Schools, print shops and sign makers need to seal posters, maps and charts between two layers of clear film, or cover prints mounted on board, in any length. They want a bench-top heated roll laminator: film comes off an upper and a lower supply roll and is bonded to the work by heat and pressure. Office staff load the film and run the machine indoors, for hours at a time. Work must go in square and come out flat. If the temperature control fails, the heat must still shut off. A service engineer must be able to change worn rollers.

The maker is a light-engineering firm that casts, stamps, welds, machines and folds metal and moulds plastics, with regular suppliers of rubber goods, extrusions, springs, electronics, plating and catalogue parts.

| Need | Target or limit |
|---|---|
| Volume | 2,000 a year |
| Film | up to 686 mm wide and 0.25 mm thick |
| Film rolls | 25.4 mm core bore, up to 90 mm across |
| Work | paper to 6.35 mm board |
| Speed | adjustable, at least 2.5 m/min with 0.04 mm film |
| Bonding temperature | up to 135 °C across the film, ready in 15 min |
| Force pressing film to work | 100 to 300 N |
| Film tension | set by hand for each roll, near zero to 10 N on a full roll |
| Supply | 120 V, 15 A outlet; at most 12 A at 120 V |
| Size with film | 1,000 wide, 600 deep, 400 mm high |
| Mass without film | 35 kg |
| Feed opening in use | at most 12 mm high |
| Load on table's front edge | 150 N |
| Factory cost | under 600 US dollars |

# The design

### What the outlet allows

Twelve amps at 120 V is 1,440 W for everything. Paper with 0.04 mm film on both faces weighs about 0.2 kg/m². At 2.5 m/min and 686 mm that is 0.34 kg/min, and heating it by 110 K takes 0.34 × 1.3 × 110 / 60 = 0.8 kW. I give the heat 1,300 W and leave 100 W for the motor and electronics. The thickest film must run slower, so the speed is adjustable.

A 16 A two-pole rocker switch in the back of the left cover cuts both live and neutral. Without it, only the plug would isolate the heaters.

### Heating a roller that turns

Fixed hot shoes ahead of cold rollers would work, but they add two full-width parts and drag on the film. Heated rollers press and heat in one place. A heater that turns with its roller needs slip rings for 650 / 120 = 5.4 A, so each 10 mm cartridge heater stands still inside its roller, held at both ends, with 0.75 mm of air round it in the 11.5 mm hub bore. It is fixed on the left and free to grow on the right.

Each nip roller is a 45 × 2.5 mm steel tube under 2 mm of silicone, 49 mm across. At full power the silicone drops about 58 K (6,400 W/m² × 0.002 m / 0.22 W/mK), so a surface at 149 °C means a core near 207 °C. The 719 mm between shoulders then grows 1.6 mm, and the roller has 3 mm of end play.

Idlers wrap the film round the hot rollers, at least 142° on the lower one. That is 61 mm of contact, or 1.3 s at full speed.

An infrared thermocouple reads the lower roller. A separate 130 °C cut-out, 1.2 mm behind each roller, is in series with that roller's heater, so the heat does not depend on the controller to shut off.

### Two nips, one spring a side

A second pair of rollers, 42 mm across in EPDM, pulls the laminate taut while it cools. Separate loading would take four springs and four adjustments. Instead, one steel bracket a side carries the bushes of both upper rollers, and one spring presses between them. Each spring gives about 139 N. It stands 85 mm behind the hot nip and 68 mm ahead of the pull nip, so the hot nip gets 2 × 139 × 68 / 153 = 124 N, plus about 24 N of roller weight: 148 N.

That load bows each hot roller about 0.05 mm over its span. A crown of 0.1 mm on each diameter makes up for it.

The upper rollers can rise 9 mm in slots in the side plates. The table lies 3 mm below the nip, so a board meets both rollers and lifts the upper one itself. A cam lifter on each side opens the pull nip by 7.2 mm; board and two thick films need 6.85 mm.

### One motor, one chain

Two motors would need matching speeds. Gears across 153 mm would need an idler gear and exact centres. One 14 rpm gear motor and one ANSI 25 chain drive both lower rollers, and the upper ones follow by friction. With 30 teeth on the motor and 23 on the nip roller, the film runs at 14 × 30 / 23 × π × 49 mm = 2.8 m/min. Nineteen teeth on the pull roller make its surface 3.8% faster when cold, which keeps the laminate taut. Slotted motor holes take up the chain.

### Holding back the film

The upper roll sits above and behind the hot rollers and the lower one under the table, which saves bench depth. Each mandrel is a 25 mm aluminium extrusion, light to lift, with 0.4 mm of play in the core and spring-steel points that bite the card. Its left end lifts out of a fork and its right end plugs into a brake.

The brake pinches the side plate between a nylon flange and an acetal disc. The knob can load its spring to about 86 N. With two faces at 19 mm mean radius and a friction of 0.2, that is 0.65 N m, or 14 N on a 90 mm roll. The lower knob is 18 mm longer, because it stands in a well in the cover.

### Feeding square, fingers out

The feed table is 2 mm steel, hooked over four posts so that it lifts off for threading. With 150 N at its front edge, each front post carries 231 N and each rear post holds down 156 N. The front lip is slotted for the guide, which weakens it, so the table is S355. The guide slides 65 mm in one slot and locks with a thumb screw.

A clear polycarbonate guard ends 10.5 mm above the table. That leaves 0.9 mm over the thickest board lying on film on the lower roller.

### A frame without dies

Cast side frames would need dies and machining. At 2,000 a year and under 600 dollars I choose 3 mm steel plates, laser cut, folded and powder coated, with foot tabs and spring abutments folded from the same sheet. Table, guide and brackets are cut and folded the same way, which asks for one thickness a piece and holes clear of bends. A tie rod and two base channels join the plates. The channels are riveted on the left and screwed on the right, so that the right plate comes off to change a roller.

The covers need wells, bosses and electrical insulation, so they are injection moulded in flame-retardant ABS, with 3 mm walls and 1.5° of draft. The roller rubber is moulded to size on its core, which saves grinding. Hubs, collars, plugs and knobs are turned from bar.

### Bought in

Heaters, cut-outs, sensor, motor with encoder, speed controller, chain, sprockets, sintered bushes, key switch, mains switch, cord set, feet and fasteners are catalogue parts. Their seats follow the makers' sizes.

### Building it

1. Fit studs, pins, bushes, idler bearings, brackets and feet to each plate.
2. Stand rollers, upper idler, channels and tie tube in the left plate, then close with the right.
3. Fit pressure springs, cut-outs, sensor, motor, sprockets, chain and heaters.
4. Build the brakes, wire the left side and test the earth.
5. Snap the mains switch into the left cover, connect it and screw on the covers.
6. Load film, lower idler, table and guard, and park the cutter on the left cover.

### Check against the brief

- **Film width:** met only with film and rollers centred; faces are 688 mm and 686 mm, so the pull rollers have nothing to spare, and the rollers float 1.5 mm each way. The faces must be made longer before release; how much has to be worked out.
- **Cores and rolls:** met; the mandrel is 25 mm, and a 90 mm roll has over 20 mm of air round it.
- **Board:** the opening is met, with 9 mm of travel and 7.2 mm on the lifters; whether the closed hot nip draws in the thickest board without a hard push is to be tested.
- **Speed:** 2.8 m/min by gearing; the bond at that speed is to be tested, as is the slower one for 0.25 mm film.
- **Temperature:** probably missed at the edges, to be tested. The setting reaches 149 °C, but the bushes draw heat, and the edges of full-width film may run 20 to 45 K cooler than the middle, at 104 to 129 °C. Before release, both heaters must be wound denser toward their ends, at the same 650 W and some extra cost; how much denser has to be worked out, and the edges measured both standing warm and at full speed, since the bushes take a larger share of the heat at a standstill.
- **Ready in 15 min:** to be tested. One roller stores about 1.35 kJ/K, so 115 K takes 4 min at 650 W before losses.
- **Pressing force:** met; 148 N closed, about 225 N with the thickest board in both nips.
- **Film tension:** to be tested; 14 N estimated.
- **Current:** not shown; 1,400 / 120 = 11.7 A at rated power, but 100 W of that is a guess, and heaters 5% over their rating would draw 12.2 A in all. They must be held to 670 W each, and their resistance and the whole draw are to be tested.
- **Size:** met; 893 × 498 × 339 mm without the cord, and 901 mm wide with the lower brake slack.
- **Mass:** met; 29.9 kg.
- **Feed opening:** met; 10.5 mm.
- **Square and flat:** to be tested; the guide and the faster pull rollers serve them.
- **Hours of running:** to be tested; heater ends and electronics share a cover without vents.
- **Table load:** to be tested.
- **Heat shut-off:** missed. The cut-outs lag, and with a stuck relay the middle of a roller may reach 245 to 265 °C first. That can set paper alight, so before release each cut-out needs a thinner, quicker probe, its set point to be worked out and tried with a stuck relay and the rewound heaters.
- **Cost:** not costed. The folded frame, single motor, shared springs and unground rubber serve it.

Guarding is missed. Guard and table have no interlock, because film is threaded with them off and the motor creeping; the hot nip is then open to the hand. Before release, each needs a switch that stops the motor, which then creeps only while a button is held. Where the switches sit, and a circuit that stops the motor even if the speed controller fails, have to be worked out. There is no rear guard, and a switched one must be added before release. Its shape has to be worked out: a slot that lets board out must stand well behind the pull nip, and there the lifter handles swing. The front guard stands only about 45 mm ahead of the hot nip, where ISO 13857 asks 100 mm behind a 10.5 mm slot; it must reach further forward, in a shape still to be drawn. The model does not yet have any of these changes due before release: it still has the old heaters, cut-out probes, roller faces and front guard, and lacks the interlocks, the hold-to-creep button and the rear guard.

Some weak spots stay open. One sensor serves both rollers, so the upper one can drift unseen and needs its own. The hot nip has no lifter to free a caught hand; one must be added. Neither is in the model yet. The guard drops between plain pins without a lead-in.

design.py (build123d, millimetres) builds the pieces and their assembly, and ends with product, the parts list, where each made piece names the folder of its shop programs. Its other words: bodies: what moves as one, the first standing still; joins: how the copies of a body hold; joints: a tree, each at 0 in the pose drawn; after: joints that move first; holds_by: the pair that keeps a setting, or hand, or load; loose: taken away before the rest moves; stops: copies that meet at the end of a range; couples: gears, screws, belts and cables; followers: pushed along until they touch; springs: their two ends; cables: drawn only; order: each copy with the way it comes from, and how far; show: about six seconds of the product at work; comes_out: pulls right out; bends: pressed aside as the other moves; carries: the load of its use; yearly: how many are made in a year; spec: the ratings, loads, sizes and flows of such a product; turn: leaves its place by turning. Part 1 of 3:

FILE: design.py
"""Heated roll laminator for film up to 27 inches wide."""
import math
from functools import cache

from build123d import *


# Frame. Places on the side plates are (y, z); side is -1 on the left and 1 on the right.
INNER, PLATE = 364, 3  # half the room between the plates; their gauge
OUTER = INNER + PLATE
FOOT_H, FOOT_D, FOOT_SEAT, FOOT_X, FOOT_YS = 20, 25, 5.6, 384, (63, 339)
SOLE_L, SOLE_W = 30, 30  # the plates' foot tabs
EAR_BASE, EAR_APEX, EAR_R = 104, 348, 26
CHANNEL_YS, CHANNEL_W, CHANNEL_Z, CHANNEL_H, CHANNEL_T, RIVET_PITCH = (148, 329), 54, 27, 25, 2.5, 26
RIVETS, RIVET_HOLE = [(y + s * RIVET_PITCH / 2, CHANNEL_Z + 14) for y in CHANNEL_YS for s in (-1, 1)], 5.1  # screws on the right, where the plate comes off to change a roller
TIE, TIE_D, TIE_WALL, TIE_ROD, TOOTHED_T = (110, 134), 10, 1.5, 755, 0.7  # toothed washers bite through the paint and earth the right plate
POST_D, POST_L, POST_STUD = 10, 10, 5  # sleeves on clinched studs carry table and lifters
PITCHES, LEAD_IN = {3: 0.5, 5: 0.8, 8: 1, 10: 1.5}, 0.6

# Housings: corners of the outline (y, z, radius)
TOP, FRONT, DEPTH, WALL, DRAFT = 265, 10, 69, 3, 1.5
CORNERS = [(42, 15.5, 6), (360, 15.5, 6), (390, 68, 20), (390, TOP, 55), (128, TOP, 35), (FRONT, 147, 45), (FRONT, 70, 20)]
BORDER, SUNK = 19, 3
BOSSES, INSERT_D = [(100, 31), (369, 64), (375, 150), (278, 250), (215, 250), (26, 136)], 6
WELL_D, WELL_DEPTH, WELL_HOLE = 54, 40, 34  # round the lower tension knob
PARK, PARK_DEPTH = (318, 236), 7  # where the cutter sits

# Rollers
NIP_Z, NIP_Y, PULL_Y, NIP_D, PULL_D = 179, 162, 315, 49, 42  # the pull rollers run 3.8% faster than the nip rollers cold, 2.5% hot
OPEN, LIFT = 7.2, 9  # the gap for 1/4 inch board and two films; the upper rollers' whole travel
NIPS = [(NIP_Y, NIP_Z + s * NIP_D / 2) for s in (-1, 1)]  # lower, upper
PULLS = [(PULL_Y, NIP_Z + s * PULL_D / 2) for s in (-1, 1)]
FACE, PULL_FACE, CROWN = 688, 686, 0.1  # the nip rollers are this much thinner at the ends, which makes up for their bow
NIP_CORE, PULL_CORE = (45, 2.5, 700), (32, 2, 690)  # diameter, wall and length; 2 mm of silicone keeps the hot core under 210 C
BUSH_BORE, BUSH_D, BUSH_L, BUSH_FLANGE, BUSH_T = 16, 22, 12, 28, 3
SLIDER_D, SLIDER_BORE, SLIDE_PLAY = 25, 22.1, 0.5  # a ring on each upper bush runs in the plate's slot and keeps flange and bracket off the plate
JOURNAL, SHAFT_END, FLAT, FLAT_L = 15.95, 391, 7.5, 16  # the flat takes a sprocket's set screw
THRUST = INNER - BUSH_T - 1.5  # the hot rollers grow 1.6 between their shoulders and have 3 of end play, the brackets' own included
HUB_BORE, HUB_MOUTH, SET_Z = 11.5, 18, -10.5  # heater passage and its lead-in; set screw in a collar
HUB_SEAT, COLLAR_SEAT = NIP_CORE[2] / 2 - THRUST, PULL_CORE[2] / 2 - THRUST  # their flanges are pressed home against the cores
HUB = [(7.4, SHAFT_END - THRUST), (JOURNAL / 2, SHAFT_END - THRUST - LEAD_IN), (JOURNAL / 2, 0), (12, 0), (12, HUB_SEAT + 3), (22, HUB_SEAT + 3),
       (22, HUB_SEAT), (20.03, HUB_SEAT), (20.03, -25.4), (19.43, -26)]  # (r, z)
COLLAR = [(9.5, 0), (9.9, -0.4), (9.9, -6.2), (15.5, -6.2), (15.5, COLLAR_SEAT), (14.03, COLLAR_SEAT), (14.03, -29.4), (13.43, -30)]
SHAFT = [(JOURNAL / 2 - 0.45, SHAFT_END), (JOURNAL / 2, SHAFT_END - 1.5), (JOURNAL / 2, 1.5 - SHAFT_END), (JOURNAL / 2 - 0.45, -SHAFT_END)]
IDLERS, IDLER_D, IDLER_L = [(180, 102), (202, 224)], 12, 710
DOWEL_D, DOWEL_L, DOWEL_IN, DOWEL_HOLE, REAMED_UNDER = 6, 20, 12, 6.3, 0.02  # the dowels are pressed to the bottom of their holes
CARRIER_T, CARRIER_HOLE, STRAP_W, STRAP_ANGLE, HOOK_ANGLE = 8, 5.8, 16, 122, 60  # acetal straps and hooks are the idlers' bearings
STRAP_SCREWS = [tuple(Vector(r, 0).rotate(Axis.Z, STRAP_ANGLE))[:2] for r in (15, 29)]
HOOK_SCREWS = [(-7, -16), (7, -16)]
CARRIER_SCREWS = [(y + u, z + v) for (y, z), holes in zip(IDLERS, (HOOK_SCREWS, STRAP_SCREWS)) for u, v in holes]
HEATER_D, HEATER_L, HEATER_SPACER, HOLDER_T = 10, 810, 30, 2.5  # fixed by its flange on the left, free to grow in a holder on the right
HEATER_EARS = {-1: 19, 1: 32}  # by side; the holder bridges the sprocket
SENSOR, SENSOR_D, SENSOR_L = (208, NIPS[0][1]), 12, 160  # reads the bare back of the lower nip roller
CUT_OUT_D, CUT_OUT_L, CUT_OUT_HEAD, CUT_OUT_STEM = 8, 100, 12, 6.6
CUT_OUT_GAP = 1.2  # one lies this close to the bare back of each nip roller, in the hot air that clings to it
CUT_OUTS = [tuple(Vector(p) + Vector((NIP_D + CUT_OUT_STEM) / 2 + CUT_OUT_GAP, 0).rotate(Axis.Z, -18))[:2] for p in NIPS]

# Nip pressure and lifters
BRACKET_X, BRACKET_BAR, SHELF_Z, SHELF_W = OUTER + SLIDE_PLAY, 18, 191, 50
SPRING_X, SPRING_Y, TAB_Z, TAB_END = 382, 247, 241, 392
SHIELD_HOLES, SHIELD_T = [(SPRING_Y + s * 25, 233.5) for s in (-1, 1)], 1.5  # the holes are spare on the right
TAB_WINDOW = [(-19, 8), (-19, -6), (-12.5, -25), (12.5, -25), (19, -6), (19, 8)]  # the spring tab is bent out of it
PRESSURE_SPRING = dict(wire=2.2, outer=16, active_coils=7, free_length=44, fitted_length=33)
LIFTER_T, LIFTER_BORE, LIFTER_SWING, DETENT = 6, 20, 80, 0.6
LIFTER_X, LIFT_PIN, LIFT_PIN_D, LIFT_PIN_L = THRUST - LIFTER_T / 2 + 0.55, (80, 7), 8, 35  # the pin is its handle
TILT = math.degrees(math.asin(LIFT / (PULL_Y - NIP_Y)))

# Drive: ANSI 25 chain. Sprockets as (place, teeth, hub, bore)
MOTOR, GEARBOX, MOTOR_HOLES, MOTOR_SHAFT, MOTOR_FLAT, MOTOR_BACK = (258, 79.8), 80, 66, 12, 5, 160
MOTOR_SCREWS = [(MOTOR[0] + a * MOTOR_HOLES / 2, MOTOR[1] + b * MOTOR_HOLES / 2) for a in (-1, 1) for b in (-1, 1)]
PITCH, ROLLER, CHAIN_X, SPROCKET_SET = 6.35, 3.3, 387, -8
SPROCKETS = [(MOTOR, 30, 36, MOTOR_SHAFT), (PULLS[0], 19, 28, BUSH_BORE), (NIPS[0], 23, 32, BUSH_BORE)]

# Film supply
MANDRELS = [(52, 78), (248, 294)]  # lower, upper
ROLL_D, ROLL_L, CORE_BORE, CORE_D, FILM = 90, 635, 25.4, 31, 0.2  # 25 inch film on a standard 1 inch core
MANDREL_D, MANDREL_BORE, MANDREL_FLAT, MANDREL_END = 25, 18, 10.8, 348
HANGER_OFFSET, HANGER_W, NECK, LANCE_GAP = 12, 20, 10, 2.5
HANGER_RIVETS = [(MANDRELS[0][0] + s * 8, MANDRELS[0][1] - 38) for s in (-1, 1)]  # the lower hanger is riveted on, which leaves the wall of the electrics shut
HANGER_PLUG = [(7.4, 9.3), (8, 8.7), (8, 7.3), (NECK / 2, 7.3), (NECK / 2, 2.5), (9.6, 2.5), (9.6, 0), (9.03, 0), (9.03, -14), (8.6, -15)]
DRIVE_PLUG = [(8.3, 11.2), (8.9, 10.6), (8.9, 5), (9.6, 5), *HANGER_PLUG[-4:]]
DRIVE_HEX, SOCKET_HEX, GRIPPER_T, GRIPPER_RIVETS, GRIPPER_HOLE, GRIPPER_POINT = 15.5, 15.92, 0.5, (-7, 7), 3.3, 9
BRAKE_D, STUD_FLANGE, STUD_HUB, STUD_IN, STUD_HEAD, LUG_R, DISC_T, BRAKE_PLATE_T = 50, 4, 24, 10.5, 2.5, 10.2, 3, 2
BRAKE_SPRING = dict(wire=1.8, outer=17, active_coils=5, free_length=35, fitted_length=27)
KNOB_D, KNOB_L, KNOB_EDGE, KNOB_RECESS, KNOB_THREAD = 30, 42, 1, (18, 3), 27
LOWER_KNOB_L = 60  # stands 16 out of its well when fully tightened
BRAKE_X = OUTER + DISC_T + BRAKE_PLATE_T
KNOB_X = BRAKE_X + BRAKE_SPRING["fitted_length"] - KNOB_RECESS[1]

# Feed table, guide and guard
TABLE_Z = NIP_Z - 3  # so that a board meets both nip rollers
TABLE_FRONT, TABLE_STEP, TABLE_BACK, TABLE_HALF, LIP_HALF, LIP_H, SKIRT_H = -85, -39, 136, 363.3, 356, 19, 17
TABLE_T, GUIDE_T, REAR_LIP_HALF, REAR_LIP_H = 2, 1.5, 345, 12  # the rear lip keeps the table from sagging
SLOTS, SLOT_PITCH, SLOT_L, SLOT_W, SLOT_Z = 6, 111, 93, 6.5, 164.5
TABLE_POSTS, SKIRT_DEEP, SKIRT_RAMP = [(48, 147), (112, 162)], 30, (15, 30)  # the skirts deepen between the plates
FRAME_POSTS = TABLE_POSTS + [(PULL_Y, NIP_Z)]  # the last carries the lifter
GUIDE_X, GUIDE_W, GUIDE_BACK, GUIDE_LIP, FENCE_H = -307, 74, 113, 22, 7.5
THUMB_X, NUT_T, TONGUE_X, TONGUE_W, TONGUE_L = -255, 3, -279, 5, 9.5
GUIDE_TRAVEL = [-42.5, 22.4]
GUARD_L, GUARD_T, GUARD_KNEE, GUARD_LOW, GUARD_ROOF, GUARD_RISE = 725, 3, (118.5, 248), 186.5, 61, 17  # its lower edge clears a 1/4 inch board that lies on the lower rollers
PIN_D, PIN_L = 5, 14
ROOF = Vector(1, 0).rotate(Axis.Z, GUARD_RISE)
GUARD_PINS = [(GUARD_KNEE[0] - 4.2, 210), (GUARD_KNEE[0] + 4.2, 196)] + [tuple(Vector(GUARD_KNEE) + ROOF * s + ROOF.rotate(Axis.Z, -90) * (GUARD_T + PIN_D) / 2)[:2] for s in (12, 36)]

# Control panel, in its own plane
PANEL_X, PANEL_AT, KEY_AT = -396, (68.5, 205.5), (FRONT, 105)
PANEL_SIZE, KEY_SIZE, PANEL_T, KEY_T, REBATE, BEAD = (48, 111, 5), (38.5, 40.5, 5.5), 2.5, 1.5, 1.5, 1.7
KEY_PITCH, CAP_SIZE, LAMP_SIZE, LENS_SIZE, LENS_T, LENS_V = 14.5, (9, 5.5), (5, 2), (39, 19), 1.5, 21.5
WINDOW, PIPE_L = (38, 16.5), 10  # the three figures span 36.7 x 14.2; a light pipe reaches down to each lamp
BUTTONS = [(c * KEY_PITCH, -2 - r * KEY_PITCH) for r in range(4) for c in (-1, 0, 1) if (r, c) != (3, 0)] + [(KEY_PITCH, 43)]
LAMPS = [(u, 36) for u in (-12, 1.5, 15)] + [(u, 9) for u in (-3, 12)] + [(u, v + 7.5) for u, v in BUTTONS if u < 0]
POSTS, BOARD_DROP, BOARD_T, DISPLAY_BOARD, DISPLAY_PLUG, RIB_V = [(0, 47), (0, -9.3), (0, -46)], 10.5, 1.6, (44, 120), (-12.5, -52), 57.5
SWITCH_H, SWITCH_STEM, CAP_SEAT, CLICK = 9.5, 3.5, 3, 0.25
LOCK_D, LOCK_HOLE, LOCK_FLATS, KEY_HOLE, RING_R = 19, 19.5, 16, 17, 7
KEY_PEGS, PEG_D, PEG_HOLE, LOCK_NUT_T = [(s * 12, s * 12) for s in (-1, 1)], 2.8, 3, 3  # the key plate's pegs take the key's torque into the housing
ISOLATOR_AT, ISOLATOR_HOLE, ISOLATOR_DEPTH, ISOLATOR_TABS = (390, 182), (22, 30), 20, (10, 16)  # the two-pole mains switch, in the left housing's back

# Electrics on the left plate
# The keypad switches the heat and the key locks the motor; guard and table work no switch, since the film is threaded with them off and the motor creeping.
MAIN_AT, MAIN_BOARD, MAIN_SPACER = (150, 81.5), (130, 85), 8
MAIN_HOLES = [(a * (MAIN_BOARD[0] / 2 - 5), b * (MAIN_BOARD[1] / 2 - 5)) for a in (-1, 1) for b in (-1, 1)]
MAIN_SCREWS = [(MAIN_AT[0] + u, MAIN_AT[1] + v) for u, v in MAIN_HOLES]
POLE, POLE_ROW = 7.5, 78  # terminal blocks; this and the next two from the board's corner
BLOCKS = {"drive": 14, "fused": 48, "mains": 67, "heaters": 86}
HEADERS = {"display": (14, 6), "speed": (32, 6), "encoder": (46, 6), "sensor": (5, 26)}
CONTROLLER, CONTROLLER_EARS = (275, 88), 40
GLAND, GROMMET, PLUG = (358, 98), (335, 66), (-120, 420, 12.5)
EARTH, BOND, BRACKET_EARTH = (350, 128), (285, 142), (208, 181)  # studs: the cord's earth, the other earth leads, the upper heater's
STUD_D, STUD_L, TAG_T, TAG_L = 4, 12, 0.8, 10
CLIP_AT, CLIP_XS, CLIP_D, CLIP_T, CLIP_REACH = (240, 145), (-250, 0), 6, 1.2, 11  # for the upper heater's leads; for the motor's cable in the base
CHANNEL_STUDS = [(x, GROMMET[0] - CLIP_REACH - CHANNEL_YS[1]) for x in CLIP_XS]
PLATE_STUDS = [(CONTROLLER[0] + s * CONTROLLER_EARS, CONTROLLER[1]) for s in (-1, 1)] + [EARTH, BOND, (CLIP_AT[0] + CLIP_REACH, CLIP_AT[1])]

# Cutter
CUTTER_D, CUTTER_H, CUTTER_RIM, COVER_T = 54, 10, 2, 1.5
BLADE_Z, BLADE_T, SLIT_Y, BLADE_HOLES, MAGNET_AT = 3.5, 1, -14, [(0, 0), (-8, 0)], (0, 12)
BLADE_EDGE, BLADE_BACK, BEVEL, SLIT_W = [(-2, -19), (6, -9)], -4, 15, 2
WEDGE_NOSE, WEDGE_HEEL, WEDGE_END, WEDGE_W = BLADE_BACK - 0.3, -14, -21, 4  # behind the blade a wedge parts the cut halves round the cutter

UP = (Align.CENTER, Align.CENTER, Align.MIN)
DOWN = (Align.CENTER, Align.CENTER, Align.MAX)


def on(x, place, way=1):
    """On the axis through place, with z along way * x."""
    return Plane((x, *place), (0, 1, 0), (way, 0, 0)).location


def polar(r, angle):
    return Vector(r, 0).rotate(Axis.Z, angle)


def wall_plane(place, angle):
    """The left housing's drafted outer face at a place on its outline that looks toward angle."""
    n, a = polar(1, angle), math.radians(DRAFT)
    y, z, _ = Vector(place) + n * (PANEL_X + INNER) * math.tan(a)
    return Plane((PANEL_X, y, z), (math.cos(a), n.X * math.sin(a), n.Y * math.sin(a)), (-math.sin(a), n.X * math.cos(a), n.Y * math.cos(a)))


PANEL, KEY_PLANE = wall_plane(PANEL_AT, 135), wall_plane(KEY_AT, 180)
LOCK = KEY_PLANE.offset(KEY_T)
ISOLATOR = wall_plane(ISOLATOR_AT, 0)


def in_left_housing(plane):
    return Plane(plane.origin + Vector(INNER, 0, 0), plane.x_dir, plane.z_dir)


def bent(points, t):
    """Section of a sheet whose middle follows the points, bent to an inner radius of t."""
    points = [Vector(p) for p in points]
    lefts = [(b - a).normalized().rotate(Axis.Z, 90) for a, b in zip(points, points[1:])]
    with BuildSketch() as section:
        with BuildLine():
            for skin in (-t / 2, t / 2):
                here = points[0] + lefts[0] * skin
                for corner, a, b in zip(points[1:], lefts, lefts[1:]):
                    r = math.copysign(1.5 * t, a.cross(b).Z)
                    arc = [corner + (a + b) / (1 + a.dot(b)) * r + n * (skin - r) for n in (a, (a + b).normalized(), b)]
                    Line(here, arc[0])
                    here = ThreePointArc(*arc) @ 1
                Line(here, points[-1] + lefts[-1] * skin)
            for k in (0, -1):
                Line(points[k] - lefts[k] * t / 2, points[k] + lefts[k] * t / 2)
        make_face()
    return section.sketch


def turned(profile, bore=0):
    with BuildPart() as part:
        with BuildSketch(Plane.XZ):
            Polygon((bore / 2, profile[0][1]), (bore / 2, profile[-1][1]), *profile[::-1], align=None)
        revolve(axis=Axis.Z)
    return part.part


def tube(d, bore, length, align=UP):
    with BuildPart() as part:
        Cylinder(d / 2, length, align=align)
        if bore:
            Cylinder(bore / 2, length, align=align, mode=Mode.SUBTRACT)
    return part.part


def heading(a, ra, b, rb):
    """Direction of a taut run from one wheel to the next; a negative radius is wrapped clockwise."""
    span = Vector(b) - Vector(a)
    return math.degrees(math.atan2(span.Y, span.X) - math.asin((rb - ra) / span.length))


@cache
def outline(inset=0):
    with BuildSketch() as shape:
        Polygon(*[c[:2] for c in CORNERS], align=None)
        if inset:
            offset(amount=-inset, kind=Kind.INTERSECTION)
        for y, z, r in CORNERS:
            fillet(shape.vertices().sort_by_distance((y, z, 0))[0], max(r - inset, 3))
    return shape.sketch


# ---- Frame

def heater_screws(axis, side):
    return [(axis[0] + s * HEATER_EARS[side], axis[1]) for s in (-1, 1)]


def plate_threads(side):
    """Places and sizes of the tapped holes."""
    return [(CARRIER_SCREWS, 5), (heater_screws(NIPS[0], side), 3)] + [(MAIN_SCREWS, 3), (CUT_OUTS[:1], CUT_OUT_D)] * (side < 0)


def bracket_threads(side):
    return [(heater_screws(NIPS[1], side), 3)] + [(CUT_OUTS[1:], CUT_OUT_D)] * (side < 0)


def plate_seats(side):
    """Places and sizes of the drilled holes for spring pins and clinched studs."""
    return [(GUARD_PINS, PIN_D), (FRAME_POSTS, POST_STUD)] + [(PLATE_STUDS, STUD_D)] * (side < 0)


def fork(place, width, foot_x, crank, foot):
    """A mandrel's hanger, cranked inward from its foot; the plate's inner face is x = 0."""
    (y, z), mid = place, PLATE / 2
    with BuildPart() as hanger:
        with BuildSketch(Plane.XZ.offset(-y)):
            add(bent([(foot_x, z - foot), (foot_x, z - crank), (mid - HANGER_OFFSET, z - 14), (mid - HANGER_OFFSET, z + 7)], PLATE))
        extrude(amount=width / 2, both=True)
        with BuildSketch(Plane.YZ.offset(-HANGER_OFFSET)):
            with Locations((y, z + NECK / 2)):
                SlotOverall(2 * NECK + 0.1, NECK + 0.8, rotation=90)
        extrude(amount=PLATE, mode=Mode.SUBTRACT)
    return hanger.part

def side_plate(side):
    sole, (ear_y, ear_z) = FOOT_H + 2 * PLATE, MANDRELS[1]
    with BuildPart() as plate:
        with BuildSketch(Plane.YZ) as web:
            add(outline(WALL + 0.5))
            with Locations(*[(y + s * 25, 0) for y, s in zip(FOOT_YS, (-1, 1))]):  # relief of the foot tabs
                Rectangle(SOLE_L + 56, 2 * sole, mode=Mode.SUBTRACT)
            with Locations((ear_y, 0)):
                Polygon((-EAR_BASE / 2, TOP - 4), (EAR_BASE / 2, TOP - 4), (0, EAR_APEX), align=None)
            fillet(web.vertices().sort_by(Axis.Y)[-1], EAR_R)
            for places, d in (*plate_seats(side), *plate_threads(side), ([NIPS[0], PULLS[0]], BUSH_D), (RIVETS, RIVET_HOLE), (BOSSES, 5.5), ([TIE], 6.6), (SHIELD_HOLES, 3.5)):
                with Locations(*places):
                    Circle(d / 2, mode=Mode.SUBTRACT)
            for (y, z), play in ((NIPS[1], 0.5), (PULLS[1], 0.9)):  # guides of the upper bushes
                with Locations((y, z + LIFT / 2 - 0.6)):
                    SlotOverall(SLIDER_D + LIFT + 1.2, SLIDER_D + play, rotation=90, mode=Mode.SUBTRACT)
            with Locations((SPRING_Y, TAB_Z)):
                Polygon(*TAB_WINDOW, align=None, mode=Mode.SUBTRACT)
            if side > 0:
                with Locations(*MANDRELS):
                    Circle(STUD_HUB / 2 + 0.35, mode=Mode.SUBTRACT)
                with Locations(*MOTOR_SCREWS):  # slots to take up the chain
                    SlotCenterToCenter(6, 5.5, rotation=90, mode=Mode.SUBTRACT)
                with Locations(MOTOR):
                    SlotCenterToCenter(6, 26, rotation=90, mode=Mode.SUBTRACT)
            else:
                with Locations((ear_y, ear_z - 5)):  # window from which the upper hanger is bent
                    Rectangle(HANGER_W + 2 * LANCE_GAP, 40, mode=Mode.SUBTRACT)
                with Locations((ear_y, ear_z + 11)):  # what the fork's notch leaves standing
                    SlotOverall(16, NECK - 2 * LANCE_GAP, rotation=90)
                with Locations((CUT_OUTS[1][0], CUT_OUTS[1][1] + LIFT / 2)):  # the upper cut-out rises with its roller
                    SlotCenterToCenter(LIFT, CUT_OUT_D + 2, rotation=90, mode=Mode.SUBTRACT)
                for places, d in (([GLAND], 16.4), ([GROMMET], 12), ([SENSOR], SENSOR_D + 0.5), (HANGER_RIVETS, RIVET_HOLE)):
                    with Locations(*places):
                        Circle(d / 2, mode=Mode.SUBTRACT)
        extrude(amount=PLATE)
        mid = PLATE / 2
        with BuildSketch(*[Plane.XZ.offset(-y) for y in FOOT_YS]):
            add(bent([(mid, sole + 1), (mid, FOOT_H + mid), (SOLE_W, FOOT_H + mid)], PLATE))
        extrude(amount=SOLE_L / 2, both=True)
        with BuildSketch(Plane.XZ.offset(-SPRING_Y)):
            add(bent([(mid, TAB_Z + 9), (mid, TAB_Z + mid), (TAB_END - INNER, TAB_Z + mid)], PLATE))
        extrude(amount=10, both=True)
        for at, d in (((SPRING_X - INNER, SPRING_Y, TAB_Z), 6.6), *[((FOOT_X - INNER, y, FOOT_H), 5.5) for y in FOOT_YS]):
            with Locations(at):
                Cylinder(d / 2, PLATE, align=UP, mode=Mode.SUBTRACT)
        if side < 0:
            add(fork(MANDRELS[1], HANGER_W, mid, 21, 26))
            mirror(about=Plane.YZ, mode=Mode.REPLACE)
    return plate.part


def make_left_plate():
    return side_plate(-1)


def make_right_plate():
    return side_plate(1)


def make_lower_hanger():
    with BuildPart() as hanger:
        add(fork(MANDRELS[0], 32, -PLATE / 2, 26, 46))
        fillet(hanger.edges().filter_by(Axis.X).group_by(Axis.Z)[0], 5)
        with Locations(*[on(0, p) for p in HANGER_RIVETS]):
            Cylinder(RIVET_HOLE / 2, PLATE, align=DOWN, mode=Mode.SUBTRACT)
        mirror(about=Plane.YZ, mode=Mode.REPLACE)
    return hanger.part

def make_shield():
    """Shuts the spring tab's window on the side of the electrics."""
    with BuildPart() as shield:
        with BuildSketch():
            with Locations((SPRING_Y, TAB_Z)):
                Polygon(*TAB_WINDOW, align=None)
            offset(amount=3)
            SlotCenterPoint(Vector(SPRING_Y, SHIELD_HOLES[0][1]), SHIELD_HOLES[0], 12)
            with Locations(*SHIELD_HOLES):
                Circle(GRIPPER_HOLE / 2, mode=Mode.SUBTRACT)
        extrude(amount=SHIELD_T)
    return shield.part


def make_base_channel():
    mid, half = CHANNEL_T / 2, CHANNEL_W / 2
    with BuildPart() as channel:
        with BuildSketch(Plane.YZ):
            add(bent([(mid - half, CHANNEL_H), (mid - half, mid), (half - mid, mid), (half - mid, CHANNEL_H)], CHANNEL_T))
        extrude(amount=INNER - 8, both=True)
        with BuildSketch(Plane.XZ):
            add(bent([(mid - INNER, CHANNEL_H), (mid - INNER, mid), (INNER - mid, mid), (INNER - mid, CHANNEL_H)], CHANNEL_T))
        extrude(amount=half - 6.5, both=True)
        with BuildSketch(Plane.YZ):
            with Locations(*[(y - CHANNEL_YS[0], z - CHANNEL_Z) for y, z in RIVETS[:2]]):
                Circle(RIVET_HOLE / 2)
        extrude(amount=INNER, both=True, mode=Mode.SUBTRACT)
        with Locations(*CHANNEL_STUDS):
            Cylinder(STUD_D / 2, CHANNEL_T, align=UP, mode=Mode.SUBTRACT)
    return channel.part


def make_tie_tube():
    return tube(TIE_D, TIE_D - 2 * TIE_WALL, 2 * INNER, Align.CENTER)


# ---- Housings

def housing_form(side, inset):
    """The housing's outside (inset 0) or the room in it (inset WALL), standing on x = 0 toward +x."""
    face = DEPTH - inset
    centre, d, depth = (MANDRELS[0], WELL_D, WELL_DEPTH) if side > 0 else (PARK, CUTTER_D + 1.5, PARK_DEPTH)
    with BuildPart() as form:
        with BuildSketch(Plane.YZ):
            add(outline(inset))
        extrude(amount=face, taper=DRAFT)
        fillet(form.faces().sort_by(Axis.X)[-1].edges(), 4.5 - inset)
        with BuildSketch(Plane.YZ.offset(face)):  # sunk panel
            add(outline(BORDER - inset * 0.8))
            with Locations(centre):
                Circle(d / 2 + 9 - inset * 0.8, mode=Mode.SUBTRACT)
            if side < 0:
                with Locations((centre[0] + 40, centre[1] + 20)):
                    Rectangle(80 + d + 18 - inset * 1.6, 40, mode=Mode.SUBTRACT)
        extrude(amount=-SUNK, taper=20, mode=Mode.SUBTRACT)
        with BuildSketch(Plane.YZ.offset(face)):  # the knob's well, or the cutter's pocket, which is open upward
            with Locations(centre if side > 0 else (centre[0], centre[1] + d / 2)):
                Circle(d / 2 + inset) if side > 0 else SlotCenterToCenter(d, d + 2 * inset, rotation=90)
        extrude(amount=-depth, taper=DRAFT, mode=Mode.SUBTRACT)
    return form.part


def housing(side):
    ties = outline(2.2).wire()
    with BuildPart() as shell:
        add(housing_form(side, 0))
        add(housing_form(side, WALL), mode=Mode.SUBTRACT)
        with BuildSketch(Plane.YZ.offset(DEPTH - WALL)):  # screw bosses, each tied to the wall
            for boss in BOSSES:
                rib = ties.closest_points((*boss, 0))[0] - Vector(boss)
                with Locations(Location(boss, math.degrees(math.atan2(rib.Y, rib.X)))):
                    Circle(5.6)
                    Rectangle(rib.length, 2.4, align=(Align.MIN, Align.CENTER))
        extrude(amount=PLATE + WALL - DEPTH, taper=0.5)
        with Locations(*[on(PLATE, boss) for boss in BOSSES]):
            Cone(INSERT_D / 2 + 0.02, INSERT_D / 2 - 0.55, DEPTH - WALL - PLATE, align=UP, mode=Mode.SUBTRACT)
        add(notches(), mode=Mode.SUBTRACT)
        if side > 0:
            with Locations(on(DEPTH - WELL_DEPTH, MANDRELS[0])):
                Cylinder(WELL_HOLE / 2, WALL, align=DOWN, mode=Mode.SUBTRACT)
        else:
            with Locations(on(DEPTH - PARK_DEPTH, (PARK[0], PARK[1] + MAGNET_AT[1]))):  # seat of the magnet's keeper
                Cylinder(9.1, 1.6, align=DOWN, mode=Mode.SUBTRACT)
    return shell.part


def notches():
    """For the plate's ear and the feet."""
    r = FOOT_D / 2 + 0.75
    with BuildPart() as notch:
        with BuildSketch(Plane.XY.offset(FOOT_H)):
            with Locations(*[(FOOT_X - INNER, y) for y in FOOT_YS]):
                Circle(r)
                Polygon((0, -r), (0, r), (INNER - FOOT_X, r + 0.6), (INNER - FOOT_X, -r - 0.6), align=None)
        extrude(amount=-2 * WALL)
        with Locations((0, MANDRELS[1][0], TOP - WALL / 2)):
            Box(PLATE, EAR_BASE + 2, WALL + 2, align=(Align.MIN, Align.CENTER, Align.CENTER))
    return notch.part


def make_right_housing():
    return housing(1)


def left_moulding():
    panel, (w, h, r) = in_left_housing(PANEL), PANEL_SIZE
    with BuildPart() as shell:
        add(housing(-1).mirror(Plane.YZ))
        with BuildSketch(panel.offset(-REBATE)):  # a bead round the panel's rebate
            RectangleRounded(w + 2 * BEAD, h + 2 * BEAD, r + BEAD)
        extrude(amount=PANEL_T)
        with BuildSketch(panel.offset(-REBATE)):
            RectangleRounded(w + 0.6, h + 0.6, r + 0.3)
        extrude(amount=PANEL_T, mode=Mode.SUBTRACT)
        with BuildSketch(panel):
            RectangleRounded(w - 4, h - 4, 3)
        extrude(amount=-WALL - 0.2, mode=Mode.SUBTRACT)
        add(board_ribs())
    return shell.part


def make_left_housing():
    with BuildPart() as shell:
        add(left_moulding())
        with Locations(in_left_housing(KEY_PLANE)):
            Cylinder(LOCK_HOLE / 2, 3 * WALL, mode=Mode.SUBTRACT)
            with Locations(*KEY_PEGS):
                Cylinder(PEG_HOLE / 2, 3 * WALL, mode=Mode.SUBTRACT)
        with Locations(in_left_housing(ISOLATOR)):
            Box(*ISOLATOR_HOLE, 3 * WALL, mode=Mode.SUBTRACT)
    return shell.part


def board_ribs():
    """The display board's ends bear on these."""
    with BuildPart() as ribs:
        with BuildSketch(in_left_housing(PANEL).offset(-2)):
            with Locations((0, -RIB_V), (0, RIB_V)):
                Polygon((-34.4, -1.25), (22, -0.7), (22, 0.7), (-34.4, 1.25), align=None)
        extrude(amount=2 - BOARD_DROP)
    return ribs.part


# ---- Control panel

def make_control_panel():
    with BuildPart() as panel:
        with BuildSketch(Plane.XY.offset(-REBATE)):
            RectangleRounded(*PANEL_SIZE)
            with Locations(*BUTTONS):
                RectangleRounded(CAP_SIZE[0] + 0.6, CAP_SIZE[1] + 0.6, 0.8, mode=Mode.SUBTRACT)
            with Locations(*LAMPS):
                Rectangle(*LAMP_SIZE, mode=Mode.SUBTRACT)
            with Locations((0, LENS_V)):
                Rectangle(*WINDOW, mode=Mode.SUBTRACT)
        extrude(amount=PANEL_T)
        with Locations((0, LENS_V, PANEL_T - REBATE)):
            Box(LENS_SIZE[0] + 0.3, LENS_SIZE[1] + 0.3, LENS_T, align=DOWN, mode=Mode.SUBTRACT)
        with Locations(*[(u, v, -REBATE) for u, v in POSTS]):
            Cone(2.9, 3.1, BOARD_DROP - REBATE, align=DOWN)
            Cone(1.2, 1.1, BOARD_DROP - REBATE, align=DOWN, mode=Mode.SUBTRACT)
    return panel.part


def make_lens():
    with BuildPart() as lens:
        Box(*LENS_SIZE, LENS_T, align=UP)
    return lens.part


def make_button_cap():
    """z = 0 is the top of the switch's stem."""
    with BuildPart() as cap:
        with BuildSketch(Plane.XY.offset(-CAP_SEAT)):
            RectangleRounded(*CAP_SIZE, 0.8)
        extrude(amount=CAP_SEAT + 4, taper=1)
        fillet(cap.faces().sort_by(Axis.Z)[-1].edges(), 0.5)
        with BuildSketch(Plane.XY.offset(-CAP_SEAT)):  # flange behind the panel
            RectangleRounded(CAP_SIZE[0] + 1.6, CAP_SIZE[1] + 1.6, 1.2)
        extrude(amount=2.1, taper=1)
        Cylinder(SWITCH_STEM / 2 - 0.03, CAP_SEAT, align=DOWN, mode=Mode.SUBTRACT)
    return cap.part


def make_key_plate():
    """Its face, inside a raised rim, is z = 0."""
    w, h, r = KEY_SIZE
    with BuildPart() as plate:
        with BuildSketch(Plane.XY.offset(-KEY_T)):
            RectangleRounded(w, h, r)
        extrude(amount=KEY_T + 0.6, taper=3)
        with BuildSketch():
            RectangleRounded(w - 2 * BEAD, h - 2 * BEAD, r - BEAD)
        extrude(amount=1, mode=Mode.SUBTRACT)
        with BuildSketch():
            Circle(LOCK_D / 2 + 0.15)
            Rectangle(LOCK_FLATS + 0.3, 2 * LOCK_D, mode=Mode.INTERSECT)
        extrude(amount=-KEY_T, mode=Mode.SUBTRACT)
        with Locations(*[(u, v, -KEY_T) for u, v in KEY_PEGS]):
            Cone(PEG_D / 2 - 0.05, PEG_D / 2, WALL - 0.5, align=DOWN)
    return plate.part


def circuit_board(size, holes):
    with BuildPart() as board:
        with BuildSketch():
            Rectangle(*size)
            with Locations(*holes):
                Circle(1.6, mode=Mode.SUBTRACT)
        extrude(amount=BOARD_T)
    return board.part


def make_display_board():
    return circuit_board(DISPLAY_BOARD, POSTS)


def make_main_board():
    return circuit_board(MAIN_BOARD, MAIN_HOLES)


# ---- Rollers

def roller_core(d, wall, length):
    return tube(d, d - 2 * wall, length, Align.CENTER)


def make_nip_core():
    return roller_core(*NIP_CORE)


def make_nip_cover():
    bore, end = NIP_CORE[0] / 2, (NIP_D - CROWN) / 2
    with BuildPart() as cover:
        with BuildSketch(Plane.XZ):
            with BuildLine():
                Polyline((end, -FACE / 2), (bore, -FACE / 2), (bore, FACE / 2), (end, FACE / 2))
                Spline((end, FACE / 2), (NIP_D / 2, 0), (end, -FACE / 2))
            make_face()
        revolve(axis=Axis.Z)
    return cover.part


def flatted(shaft, end):
    with BuildPart() as part:
        add(shaft)
        with Locations((FLAT, 0, end)):
            Box(JOURNAL, JOURNAL, FLAT_L, align=(Align.MIN, Align.CENTER, Align.MAX), mode=Mode.SUBTRACT)
    return part.part


def make_nip_hub():
    """z = 0 is the shoulder that faces the bush."""
    with BuildPart() as hub:
        add(flatted(turned(HUB, HUB_BORE), HUB[0][1]))
        with Locations((0, 0, HUB[-1][1])):
            Cone(HUB_MOUTH / 2, 0, HUB_MOUTH / 2, align=UP, mode=Mode.SUBTRACT)
    return hub.part


def make_pull_core():
    return roller_core(*PULL_CORE)


def make_pull_cover():
    return tube(PULL_D, PULL_CORE[0], PULL_FACE, Align.CENTER)


def make_pull_collar():
    with BuildPart() as collar:
        add(turned(COLLAR, BUSH_BORE))
        with Locations(Location((0, 0, SET_Z), (0, 90, 0))):
            Cylinder(2.5, PULL_CORE[0], align=UP, mode=Mode.SUBTRACT)
    return collar.part


def make_pull_shaft():
    return flatted(turned(SHAFT), SHAFT_END)


def make_idler():
    with BuildPart() as idler:
        Cylinder(IDLER_D / 2, IDLER_L)
        with Locations(*idler.faces().filter_by(Axis.Z)):
            Hole((DOWEL_D - REAMED_UNDER) / 2, DOWEL_IN)
    return idler.part


def make_idler_strap():
    """The upper idler's axis is z."""
    with BuildPart() as strap:
        with BuildSketch():
            SlotCenterPoint(Vector(STRAP_SCREWS[1]) / 2, (0, 0), STRAP_W)
            Circle(DOWEL_HOLE / 2, mode=Mode.SUBTRACT)
            with Locations(*STRAP_SCREWS):
                Circle(CARRIER_HOLE / 2, mode=Mode.SUBTRACT)
        extrude(amount=CARRIER_T / 2, both=True)
    return strap.part


def make_idler_hook():
    """Weight and the film's pull seat the lower idler; it lifts out backward for threading."""
    with BuildPart() as hook:
        with BuildSketch():
            with Locations((0, -8.5)):
                RectangleRounded(30, 31, 3)
            SlotCenterPoint(polar(10, HOOK_ANGLE), (0, 0), DOWEL_HOLE, mode=Mode.SUBTRACT)
            with Locations(*HOOK_SCREWS):
                Circle(CARRIER_HOLE / 2, mode=Mode.SUBTRACT)
            fillet(vertices().group_by(Axis.Y)[-1].sort_by(Axis.X)[1:3], 1.5)
        extrude(amount=CARRIER_T / 2, both=True)
    return hook.part


def make_slide_ring():
    return tube(SLIDER_D, SLIDER_BORE, PLATE + 2 * SLIDE_PLAY)


def heater_bar(side, bore):
    with BuildPart() as bar:
        with BuildSketch():
            SlotOverall(2 * HEATER_EARS[side] + 12, 18)
            with GridLocations(2 * HEATER_EARS[side], 0, 2, 1):
                Circle(1.6, mode=Mode.SUBTRACT)
            if bore:
                Circle(bore / 2, mode=Mode.SUBTRACT)
        extrude(amount=HOLDER_T)
    return bar.part


def make_heater_holder():
    return heater_bar(1, HEATER_D + 0.4)


def pressure_bracket(side):
    """Carries the bushes of both upper rollers."""
    mid, bar_top = PLATE / 2, SHELF_Z - 2 * PLATE
    top = [(NIP_Y, NIPS[1][1] + BRACKET_BAR / 2), *[(SPRING_Y + s * (SHELF_W / 2 + 4), bar_top) for s in (-1, 1)], (PULL_Y, PULLS[1][1] + BRACKET_BAR / 2)]
    with BuildPart() as bracket:
        with BuildSketch(Plane.YZ):
            with Locations(NIPS[1]):
                SlotOverall(2 * HEATER_EARS[1] + 12, 38)
            with Locations(PULLS[1]):
                Circle(19)
            Polygon(*[(y, z - BRACKET_BAR) for y, z in top], *top[::-1], align=None)
            with Locations(NIPS[1], PULLS[1]):
                Circle(BUSH_D / 2, mode=Mode.SUBTRACT)
            for places, d in bracket_threads(side) + [([BRACKET_EARTH], STUD_D)] * (side < 0):
                with Locations(*places):
                    Circle(d / 2, mode=Mode.SUBTRACT)
        extrude(amount=PLATE)
        with BuildSketch(Plane.XZ.offset(-SPRING_Y)):
            add(bent([(mid, bar_top - 1), (mid, SHELF_Z - mid), (TAB_END - BRACKET_X, SHELF_Z - mid)], PLATE))
        extrude(amount=SHELF_W / 2, both=True)
        with Locations((SPRING_X - BRACKET_X, SPRING_Y, SHELF_Z)):
            Cylinder(4.5, PLATE, align=DOWN, mode=Mode.SUBTRACT)
    return bracket.part if side > 0 else bracket.part.mirror(Plane.YZ)


def make_left_bracket():
    return pressure_bracket(-1)


def make_right_bracket():
    return pressure_bracket(1)


def coil(spring):
    return tube(spring["outer"], spring["outer"] - 2 * spring["wire"], spring["fitted_length"])


def make_pressure_spring():
    return coil(PRESSURE_SPRING)

def make_lifter():
    """A cam that rides on a post, with a horn at each end of its track and a hollow that holds it up; down, it is 1 clear."""
    low, post = PULL_D / 2, POST_D / 2 + 0.05
    hub, high, end = low - POST_D / 2 - 1, low + OPEN, -90 - LIFTER_SWING - TILT * OPEN / LIFT
    seat, crest = polar(high, end), polar(high - post + DETENT, end + 6)
    wall = seat + polar(post, end - 102)
    with BuildPart() as lifter:
        with BuildSketch():
            with BuildLine():
                ThreePointArc((0, -hub), polar(hub + 4.5, -126), crest)
                Polyline(crest, polar(high - post, end), wall, wall + polar(5, end - 12), polar(high + 3, end - 24), polar(hub - 2, 110), polar(hub - 2, -10),
                         (post + 6, -low - 5), (post, -low - 8), (post, -hub), (0, -hub))
            make_face()
            Circle(hub)
            SlotCenterPoint(Vector(LIFT_PIN) / 2, LIFT_PIN, 12)
            with Locations(LIFT_PIN):
                Circle(LIFT_PIN_D + 1)
                Circle((LIFT_PIN_D - REAMED_UNDER) / 2, mode=Mode.SUBTRACT)
            with Locations(seat):
                Circle(post, mode=Mode.SUBTRACT)
            Circle(LIFTER_BORE / 2, mode=Mode.SUBTRACT)
        extrude(amount=LIFTER_T / 2, both=True)
    return lifter.part


# ---- Mandrels and brakes

def make_mandrel_tube():
    """The two are told apart by a stamped TOP and LOW."""
    with BuildPart() as mandrel:
        with BuildSketch():
            Circle(MANDREL_D / 2)
            with Locations((0, MANDREL_FLAT)):
                Rectangle(MANDREL_D, 5, align=(Align.CENTER, Align.MIN), mode=Mode.SUBTRACT)
            Circle(MANDREL_BORE / 2, mode=Mode.SUBTRACT)
        extrude(amount=MANDREL_END, both=True)
        with Locations(*[Location((0, 0, z), (-90, 0, 0)) for z in GRIPPER_RIVETS]):
            Cylinder(GRIPPER_HOLE / 2, MANDREL_D, align=UP, mode=Mode.SUBTRACT)
    return mandrel.part


def make_hanger_plug():
    return turned(HANGER_PLUG)


def make_drive_plug():
    (_, tip), (_, collar) = DRIVE_PLUG[0], DRIVE_PLUG[2]
    with BuildPart() as plug:
        add(turned(DRIVE_PLUG))
        with BuildSketch(Plane.XY.offset(collar)):
            Circle(MANDREL_D / 2)
            RegularPolygon(DRIVE_HEX / 2, 6, major_radius=False, mode=Mode.SUBTRACT)
        extrude(amount=tip - collar, mode=Mode.SUBTRACT)
    return plug.part


def make_gripper():
    """Its two points face against the roll's turning and bite into its core."""
    with BuildPart() as gripper:
        with BuildSketch():
            Polygon((-14, -5), (14, -5), (14, 4), (10, 4), (7, GRIPPER_POINT), (4, 4), (-4, 4), (-7, GRIPPER_POINT), (-10, 4), (-14, 4), align=None)
            with Locations(*[(x, 0) for x in GRIPPER_RIVETS]):
                Circle(GRIPPER_HOLE / 2, mode=Mode.SUBTRACT)
        extrude(amount=GRIPPER_T)
    return gripper.part


def make_friction_stud():
    """z = 0 bears on the inside of the plate; one hexagon takes the bolt's head and the mandrel's plug."""
    hub_end = PLATE + DISC_T - 0.5
    with BuildPart() as stud:
        Cone(BRAKE_D / 2, BRAKE_D / 2 - 0.05, STUD_FLANGE, align=DOWN)
        Cone(STUD_HUB / 2 - 0.2, STUD_HUB / 2, STUD_IN, align=DOWN)
        fillet(stud.faces().filter_by(Axis.Z).sort_by(Axis.Z)[1].inner_wires().edges(), 0.8)
        Cone(STUD_HUB / 2, STUD_HUB / 2 - 0.1, hub_end, align=UP)
        with Locations((0, LUG_R, hub_end), (0, -LUG_R, hub_end)):  # these turn the friction plate
            Cylinder(1.5, BRAKE_PLATE_T + 0.3, align=UP)
        with BuildSketch(Plane.XY.offset(STUD_HEAD)):
            RegularPolygon(SOCKET_HEX / 2, 6, major_radius=False)
        extrude(amount=-STUD_HEAD - STUD_IN, taper=-0.5, mode=Mode.SUBTRACT)
        Cylinder(5.15, hub_end, align=UP, mode=Mode.SUBTRACT)
    return stud.part


def make_friction_disc():
    return tube(BRAKE_D, STUD_HUB + 0.5, DISC_T)


def make_friction_plate():
    with BuildPart() as plate:
        add(tube(BRAKE_D, 10.6, BRAKE_PLATE_T))
        with Locations((0, LUG_R), (0, -LUG_R)):
            Cylinder(1.7, BRAKE_PLATE_T, align=UP, mode=Mode.SUBTRACT)
    return plate.part


def make_brake_spring():
    return coil(BRAKE_SPRING)


def make_tension_knob(length=KNOB_L):
    with BuildPart() as knob:
        Cylinder(KNOB_D / 2, length, align=UP)
        chamfer(knob.edges().filter_by(GeomType.CIRCLE), KNOB_EDGE)
        Cylinder(KNOB_RECESS[0] / 2, KNOB_RECESS[1], align=UP, mode=Mode.SUBTRACT)
        Cylinder(5, KNOB_THREAD, align=UP, mode=Mode.SUBTRACT)
        Cylinder(4.25, KNOB_THREAD + 5, align=UP, mode=Mode.SUBTRACT)
    return knob.part


def make_lower_knob():
    return make_tension_knob(LOWER_KNOB_L)

# ---- Table, guide and guard; the table's top is z = 0

def make_feed_table():
    mid, r = TABLE_T / 2, POST_D / 2 + 0.3
    (front_y, front_z), (rear_y, rear_z) = TABLE_POSTS
    with BuildPart() as table:
        with BuildSketch(Plane.YZ):
            add(bent([(TABLE_FRONT + mid, -LIP_H), (TABLE_FRONT + mid, -mid), (TABLE_BACK - 6, -mid)], TABLE_T))
        extrude(amount=LIP_HALF, both=True)
        with BuildSketch(Plane.YZ):
            add(bent([(rear_y, -mid), (TABLE_BACK - mid, -mid), (TABLE_BACK - mid, -REAR_LIP_H)], TABLE_T))
        extrude(amount=REAR_LIP_HALF, both=True)
        with BuildSketch(Plane.XZ.offset(-TABLE_STEP)):
            add(bent([(mid - TABLE_HALF, -SKIRT_DEEP), (mid - TABLE_HALF, -mid), (TABLE_HALF - mid, -mid), (TABLE_HALF - mid, -SKIRT_DEEP)], TABLE_T))
        extrude(amount=TABLE_STEP - rear_y - 8)
        with BuildSketch(Plane.XZ.offset(-TABLE_FRONT)):
            with Locations((0, SLOT_Z - TABLE_Z)), GridLocations(SLOT_PITCH, 0, SLOTS, 1):
                SlotOverall(SLOT_L, SLOT_W)
        extrude(amount=-TABLE_T, mode=Mode.SUBTRACT)
        with BuildSketch(Plane.YZ):  # it slides onto the rear posts and drops over the front ones
            with Locations((rear_y + 4, rear_z - TABLE_Z + 0.3)):
                SlotCenterToCenter(10, 2 * r)
                Polygon((-1, -r), (4, -r - 4), (4, r + 2), (1, r), align=None)
            with Locations((front_y, front_z - TABLE_Z - 0.3)):
                Circle(r)
                Polygon(polar(r, 30), polar(r, 150), polar(r, 150) + polar(r, 240), polar(r, 30) + polar(r, -60), align=None)
            Polygon((TABLE_STEP, -SKIRT_H), (TABLE_STEP, -SKIRT_DEEP), (SKIRT_RAMP[1], -SKIRT_DEEP), (SKIRT_RAMP[0], -SKIRT_H), align=None)
        extrude(amount=TABLE_HALF, both=True, mode=Mode.SUBTRACT)
        with Locations(on(0, (TABLE_STEP + 16, -11))):
            Cylinder(1.5, 2 * TABLE_HALF, mode=Mode.SUBTRACT)
    return table.part


def make_feed_guide():
    mid = GUIDE_T / 2
    with BuildPart() as guide:
        with BuildSketch(Plane.YZ.offset(GUIDE_X + 3)):
            add(bent([(TABLE_FRONT - mid, GUIDE_T - GUIDE_LIP), (TABLE_FRONT - mid, mid), (GUIDE_BACK, mid)], GUIDE_T))
        extrude(amount=GUIDE_W - 3)
        with BuildSketch(Plane.XZ.offset(-GUIDE_BACK)):
            add(bent([(GUIDE_X + mid, FENCE_H), (GUIDE_X + mid, mid), (GUIDE_X + 5, mid)], GUIDE_T))
        extrude(amount=GUIDE_BACK - TABLE_FRONT - 4)
        fillet(guide.faces().sort_by(Axis.Z)[-1].edges().filter_by(Axis.X), 3)
        with BuildSketch(Plane.XZ.offset(-TABLE_FRONT)):
            with Locations((THUMB_X, SLOT_Z - TABLE_Z)):
                Circle(1.7)
            with Locations((TONGUE_X, SLOT_Z - TABLE_Z)):
                Rectangle(NUT_T + 1.5, TONGUE_W + 0.5)
        extrude(amount=GUIDE_T, mode=Mode.SUBTRACT)
    return guide.part


def make_guide_nut():
    """Lies behind the table's lip at y = 0; its tongue keeps it from turning."""
    mid = NUT_T / 2
    with BuildPart() as nut:
        with BuildSketch():
            add(bent([(TONGUE_X, -TONGUE_L), (TONGUE_X, mid), (THUMB_X, mid)], NUT_T))
        extrude(amount=TONGUE_W / 2, both=True)
        with BuildSketch(Plane.XZ):
            with Locations((THUMB_X - 4, 0)):
                RectangleRounded(22, 12, 2)
        extrude(amount=-NUT_T)
        with Locations(Location((THUMB_X, 0, 0), (90, 0, 0))):
            Cylinder(1.5, 2 * NUT_T, mode=Mode.SUBTRACT)
    return nut.part


def make_heat_guard():
    with BuildPart() as guard:
        with BuildSketch(Plane.YZ):
            add(bent([(GUARD_KNEE[0], GUARD_LOW), GUARD_KNEE, Vector(GUARD_KNEE) + ROOF * GUARD_ROOF], GUARD_T))
        extrude(amount=GUARD_L / 2, both=True)
    return guard.part


# ---- Cutter; its back is z = 0

def cutter_slit():
    with BuildSketch() as slit:
        with Locations((0, SLIT_Y)):
            Polygon((WEDGE_NOSE, -SLIT_W / 2), (16, -SLIT_W / 2), (30, -6), (30, 6), (16, SLIT_W / 2), (WEDGE_NOSE, SLIT_W / 2), align=None)
    return slit.sketch


def cutter_wedge():
    """Its nose is as thick as the blade; its back slopes out to the cover's face."""
    with BuildPart() as wedge:
        with BuildSketch(Plane.XY.offset(CUTTER_H)):
            with Locations((0, SLIT_Y)):
                Rectangle(CUTTER_D, WEDGE_W + 0.2)
        extrude(amount=-CUTTER_H, taper=1)
        with BuildSketch(Plane.XZ.offset(-SLIT_Y)):
            Polygon((WEDGE_NOSE, CUTTER_H), (-CUTTER_D / 2, CUTTER_H), (-CUTTER_D / 2, BLADE_Z), (WEDGE_HEEL, BLADE_Z), (WEDGE_HEEL, CUTTER_RIM), (WEDGE_NOSE, BLADE_Z), align=None)
        extrude(amount=WEDGE_W, both=True, mode=Mode.INTERSECT)
    return wedge.part


def cutter_room():
    with BuildPart() as room:
        with BuildSketch(Plane.XY.offset(CUTTER_RIM)):
            Circle(CUTTER_D / 2 - 2.3)
        extrude(amount=CUTTER_H - CUTTER_RIM - 2.2, taper=DRAFT)
        fillet(room.edges().sort_by(Axis.Z)[-1], 0.8)
        add(cutter_wedge(), mode=Mode.SUBTRACT)
    return room.part


def make_cutter_body():
    seat = BLADE_Z + BLADE_T
    with BuildPart() as body:
        with BuildSketch(Plane.XY.offset(CUTTER_RIM)):
            Circle(CUTTER_D / 2)
        extrude(amount=CUTTER_H - CUTTER_RIM, taper=DRAFT)
        fillet(body.edges().sort_by(Axis.Z)[-1], 2)
        add(cutter_room(), mode=Mode.SUBTRACT)
        with BuildSketch(Plane.XY.offset(CUTTER_H)):  # thumb pad
            with Locations((0, 3)):
                RectangleRounded(36, 22, 2)
        extrude(amount=1, taper=20)
        with Locations((*BLADE_HOLES[1], seat)):  # the blade's peg and screw boss
            Cone(1.9, 2, CUTTER_H - seat - 2, align=UP)
            Cylinder(1.1, BLADE_T + COVER_T, align=DOWN)
        with Locations((*BLADE_HOLES[0], seat)):
            Cone(2.2, 2.3, CUTTER_H - seat - 2, align=UP)
            Cylinder(0.85, 4.7, align=UP, mode=Mode.SUBTRACT)
        with BuildSketch(Plane.XY.offset(CUTTER_H)):
            add(cutter_slit())
        extrude(amount=-CUTTER_H, taper=1, mode=Mode.SUBTRACT)
        with BuildSketch(Plane.XZ.offset(-SLIT_Y)):  # the wedge's front slope
            Polygon((0, seat), (0, CUTTER_H), (WEDGE_END, CUTTER_H), (WEDGE_NOSE, seat), align=None)
        extrude(amount=SLIT_W / 2, both=True, mode=Mode.SUBTRACT)
    return body.part


def make_cutter_cover():
    with BuildPart() as cover:
        with BuildSketch():
            Circle(CUTTER_D / 2 - 2.6)
            add(cutter_slit(), mode=Mode.SUBTRACT)
            with Locations(((WEDGE_NOSE + WEDGE_HEEL) / 2, SLIT_Y)):
                Rectangle(WEDGE_NOSE - WEDGE_HEEL + 0.6, WEDGE_W + 0.6, mode=Mode.SUBTRACT)
            with Locations(*BLADE_HOLES):
                Circle(1.25, mode=Mode.SUBTRACT)
        extrude(amount=COVER_T)
    return cover.part


def blade_blank():
    with BuildPart() as blank:
        with BuildSketch():
            Polygon((-12, 4), (-12, -6), (BLADE_BACK, -11), (BLADE_BACK, BLADE_EDGE[0][1]), *BLADE_EDGE, (BLADE_EDGE[1][0], 4), align=None)
            with Locations(*BLADE_HOLES):
                Circle(1.25, mode=Mode.SUBTRACT)
        extrude(amount=BLADE_T)
    return blank.part


def make_blade():
    a, b = map(Vector, BLADE_EDGE)
    along = (b - a).normalized()
    with BuildPart() as blade:
        add(blade_blank())
        split(bisect_by=Plane(a, along, Vector(0, 0, 1).rotate(Axis((0, 0, 0), along), BEVEL)), keep=Keep.BOTTOM)
    return blade.part


# ---- Bought parts

def screw(d, length, head, high, drive):
    with BuildPart() as part:
        if drive == "hexagon":
            with BuildSketch():
                RegularPolygon(head / 2, 6, major_radius=False)
            extrude(amount=high)
        elif head:
            Cylinder(head / 2, high, align=UP)
            fillet(part.edges().sort_by(Axis.Z)[-1], high * (0.1 if drive == "socket" else 0.55))
        Cylinder(d / 2, length, align=DOWN)
        if drive != "hexagon":
            with BuildSketch(Plane.XY.offset(high)):
                if drive == "cross":
                    Rectangle(d, d / 5)
                    Rectangle(d / 5, d)
                else:
                    RegularPolygon(d * (0.375 if head else 0.25), 6, major_radius=False)
            extrude(amount=-d * 0.45, mode=Mode.SUBTRACT)
    return part.part


def nut(d, flats, high):
    with BuildPart() as part:
        with BuildSketch():
            RegularPolygon(flats / 2, 6, major_radius=False)
            Circle(d / 2, mode=Mode.SUBTRACT)
        extrude(amount=high)
    return part.part


def blind_rivet(d, grip):
    """As set."""
    with BuildPart() as rivet:
        add(turned([(0.5 * d, 0.4 * d), (1.05 * d, 0.14 * d), (1.05 * d, 0), (d / 2, 0), (d / 2, -grip), (0.7 * d, -grip), (0.73 * d, -grip - 0.4 * d), (0.54 * d, -grip - d)]))
        with Locations((0, 0, 0.1 * d)):
            Cylinder(0.3 * d, d, align=UP, mode=Mode.SUBTRACT)
    return rivet.part


def make_bush():
    return turned([(BUSH_FLANGE / 2, BUSH_T), (BUSH_FLANGE / 2, 0), (BUSH_D / 2, 0), (BUSH_D / 2, BUSH_T - BUSH_L)], BUSH_BORE)


def make_foot():
    with BuildPart() as foot:
        Cone(FOOT_D / 2 - 2, FOOT_D / 2, FOOT_H, align=DOWN)
        fillet(foot.edges().sort_by(Axis.Z)[0], 2)
        Cylinder(2.65, FOOT_H, align=DOWN, mode=Mode.SUBTRACT)
        with Locations((0, 0, -FOOT_SEAT)):
            Cylinder(5.5, FOOT_H, align=DOWN, mode=Mode.SUBTRACT)
    return foot.part


def make_thumb_screw():
    with BuildPart() as part:
        add(turned([(5.6, 7.5), (6, 7.1), (6, 4), (3, 4), (3, 0), (1.5, 0), (1.5, -8)]))
        with Locations((0, 0, 6)), PolarLocations(6, 24):
            Box(0.6, 0.6, 4, rotation=(0, 0, 45), mode=Mode.SUBTRACT)
    return part.part


def make_heater():
    """z = 0 is under its flange; the sheath points to -z."""
    with BuildPart() as heater:
        add(heater_bar(-1, 0))
        Cylinder(7, 10, align=UP)
        Cylinder(HEATER_D / 2, HEATER_L, align=DOWN)
        chamfer(heater.edges().sort_by(Axis.Z)[0], 1)
    return heater.part
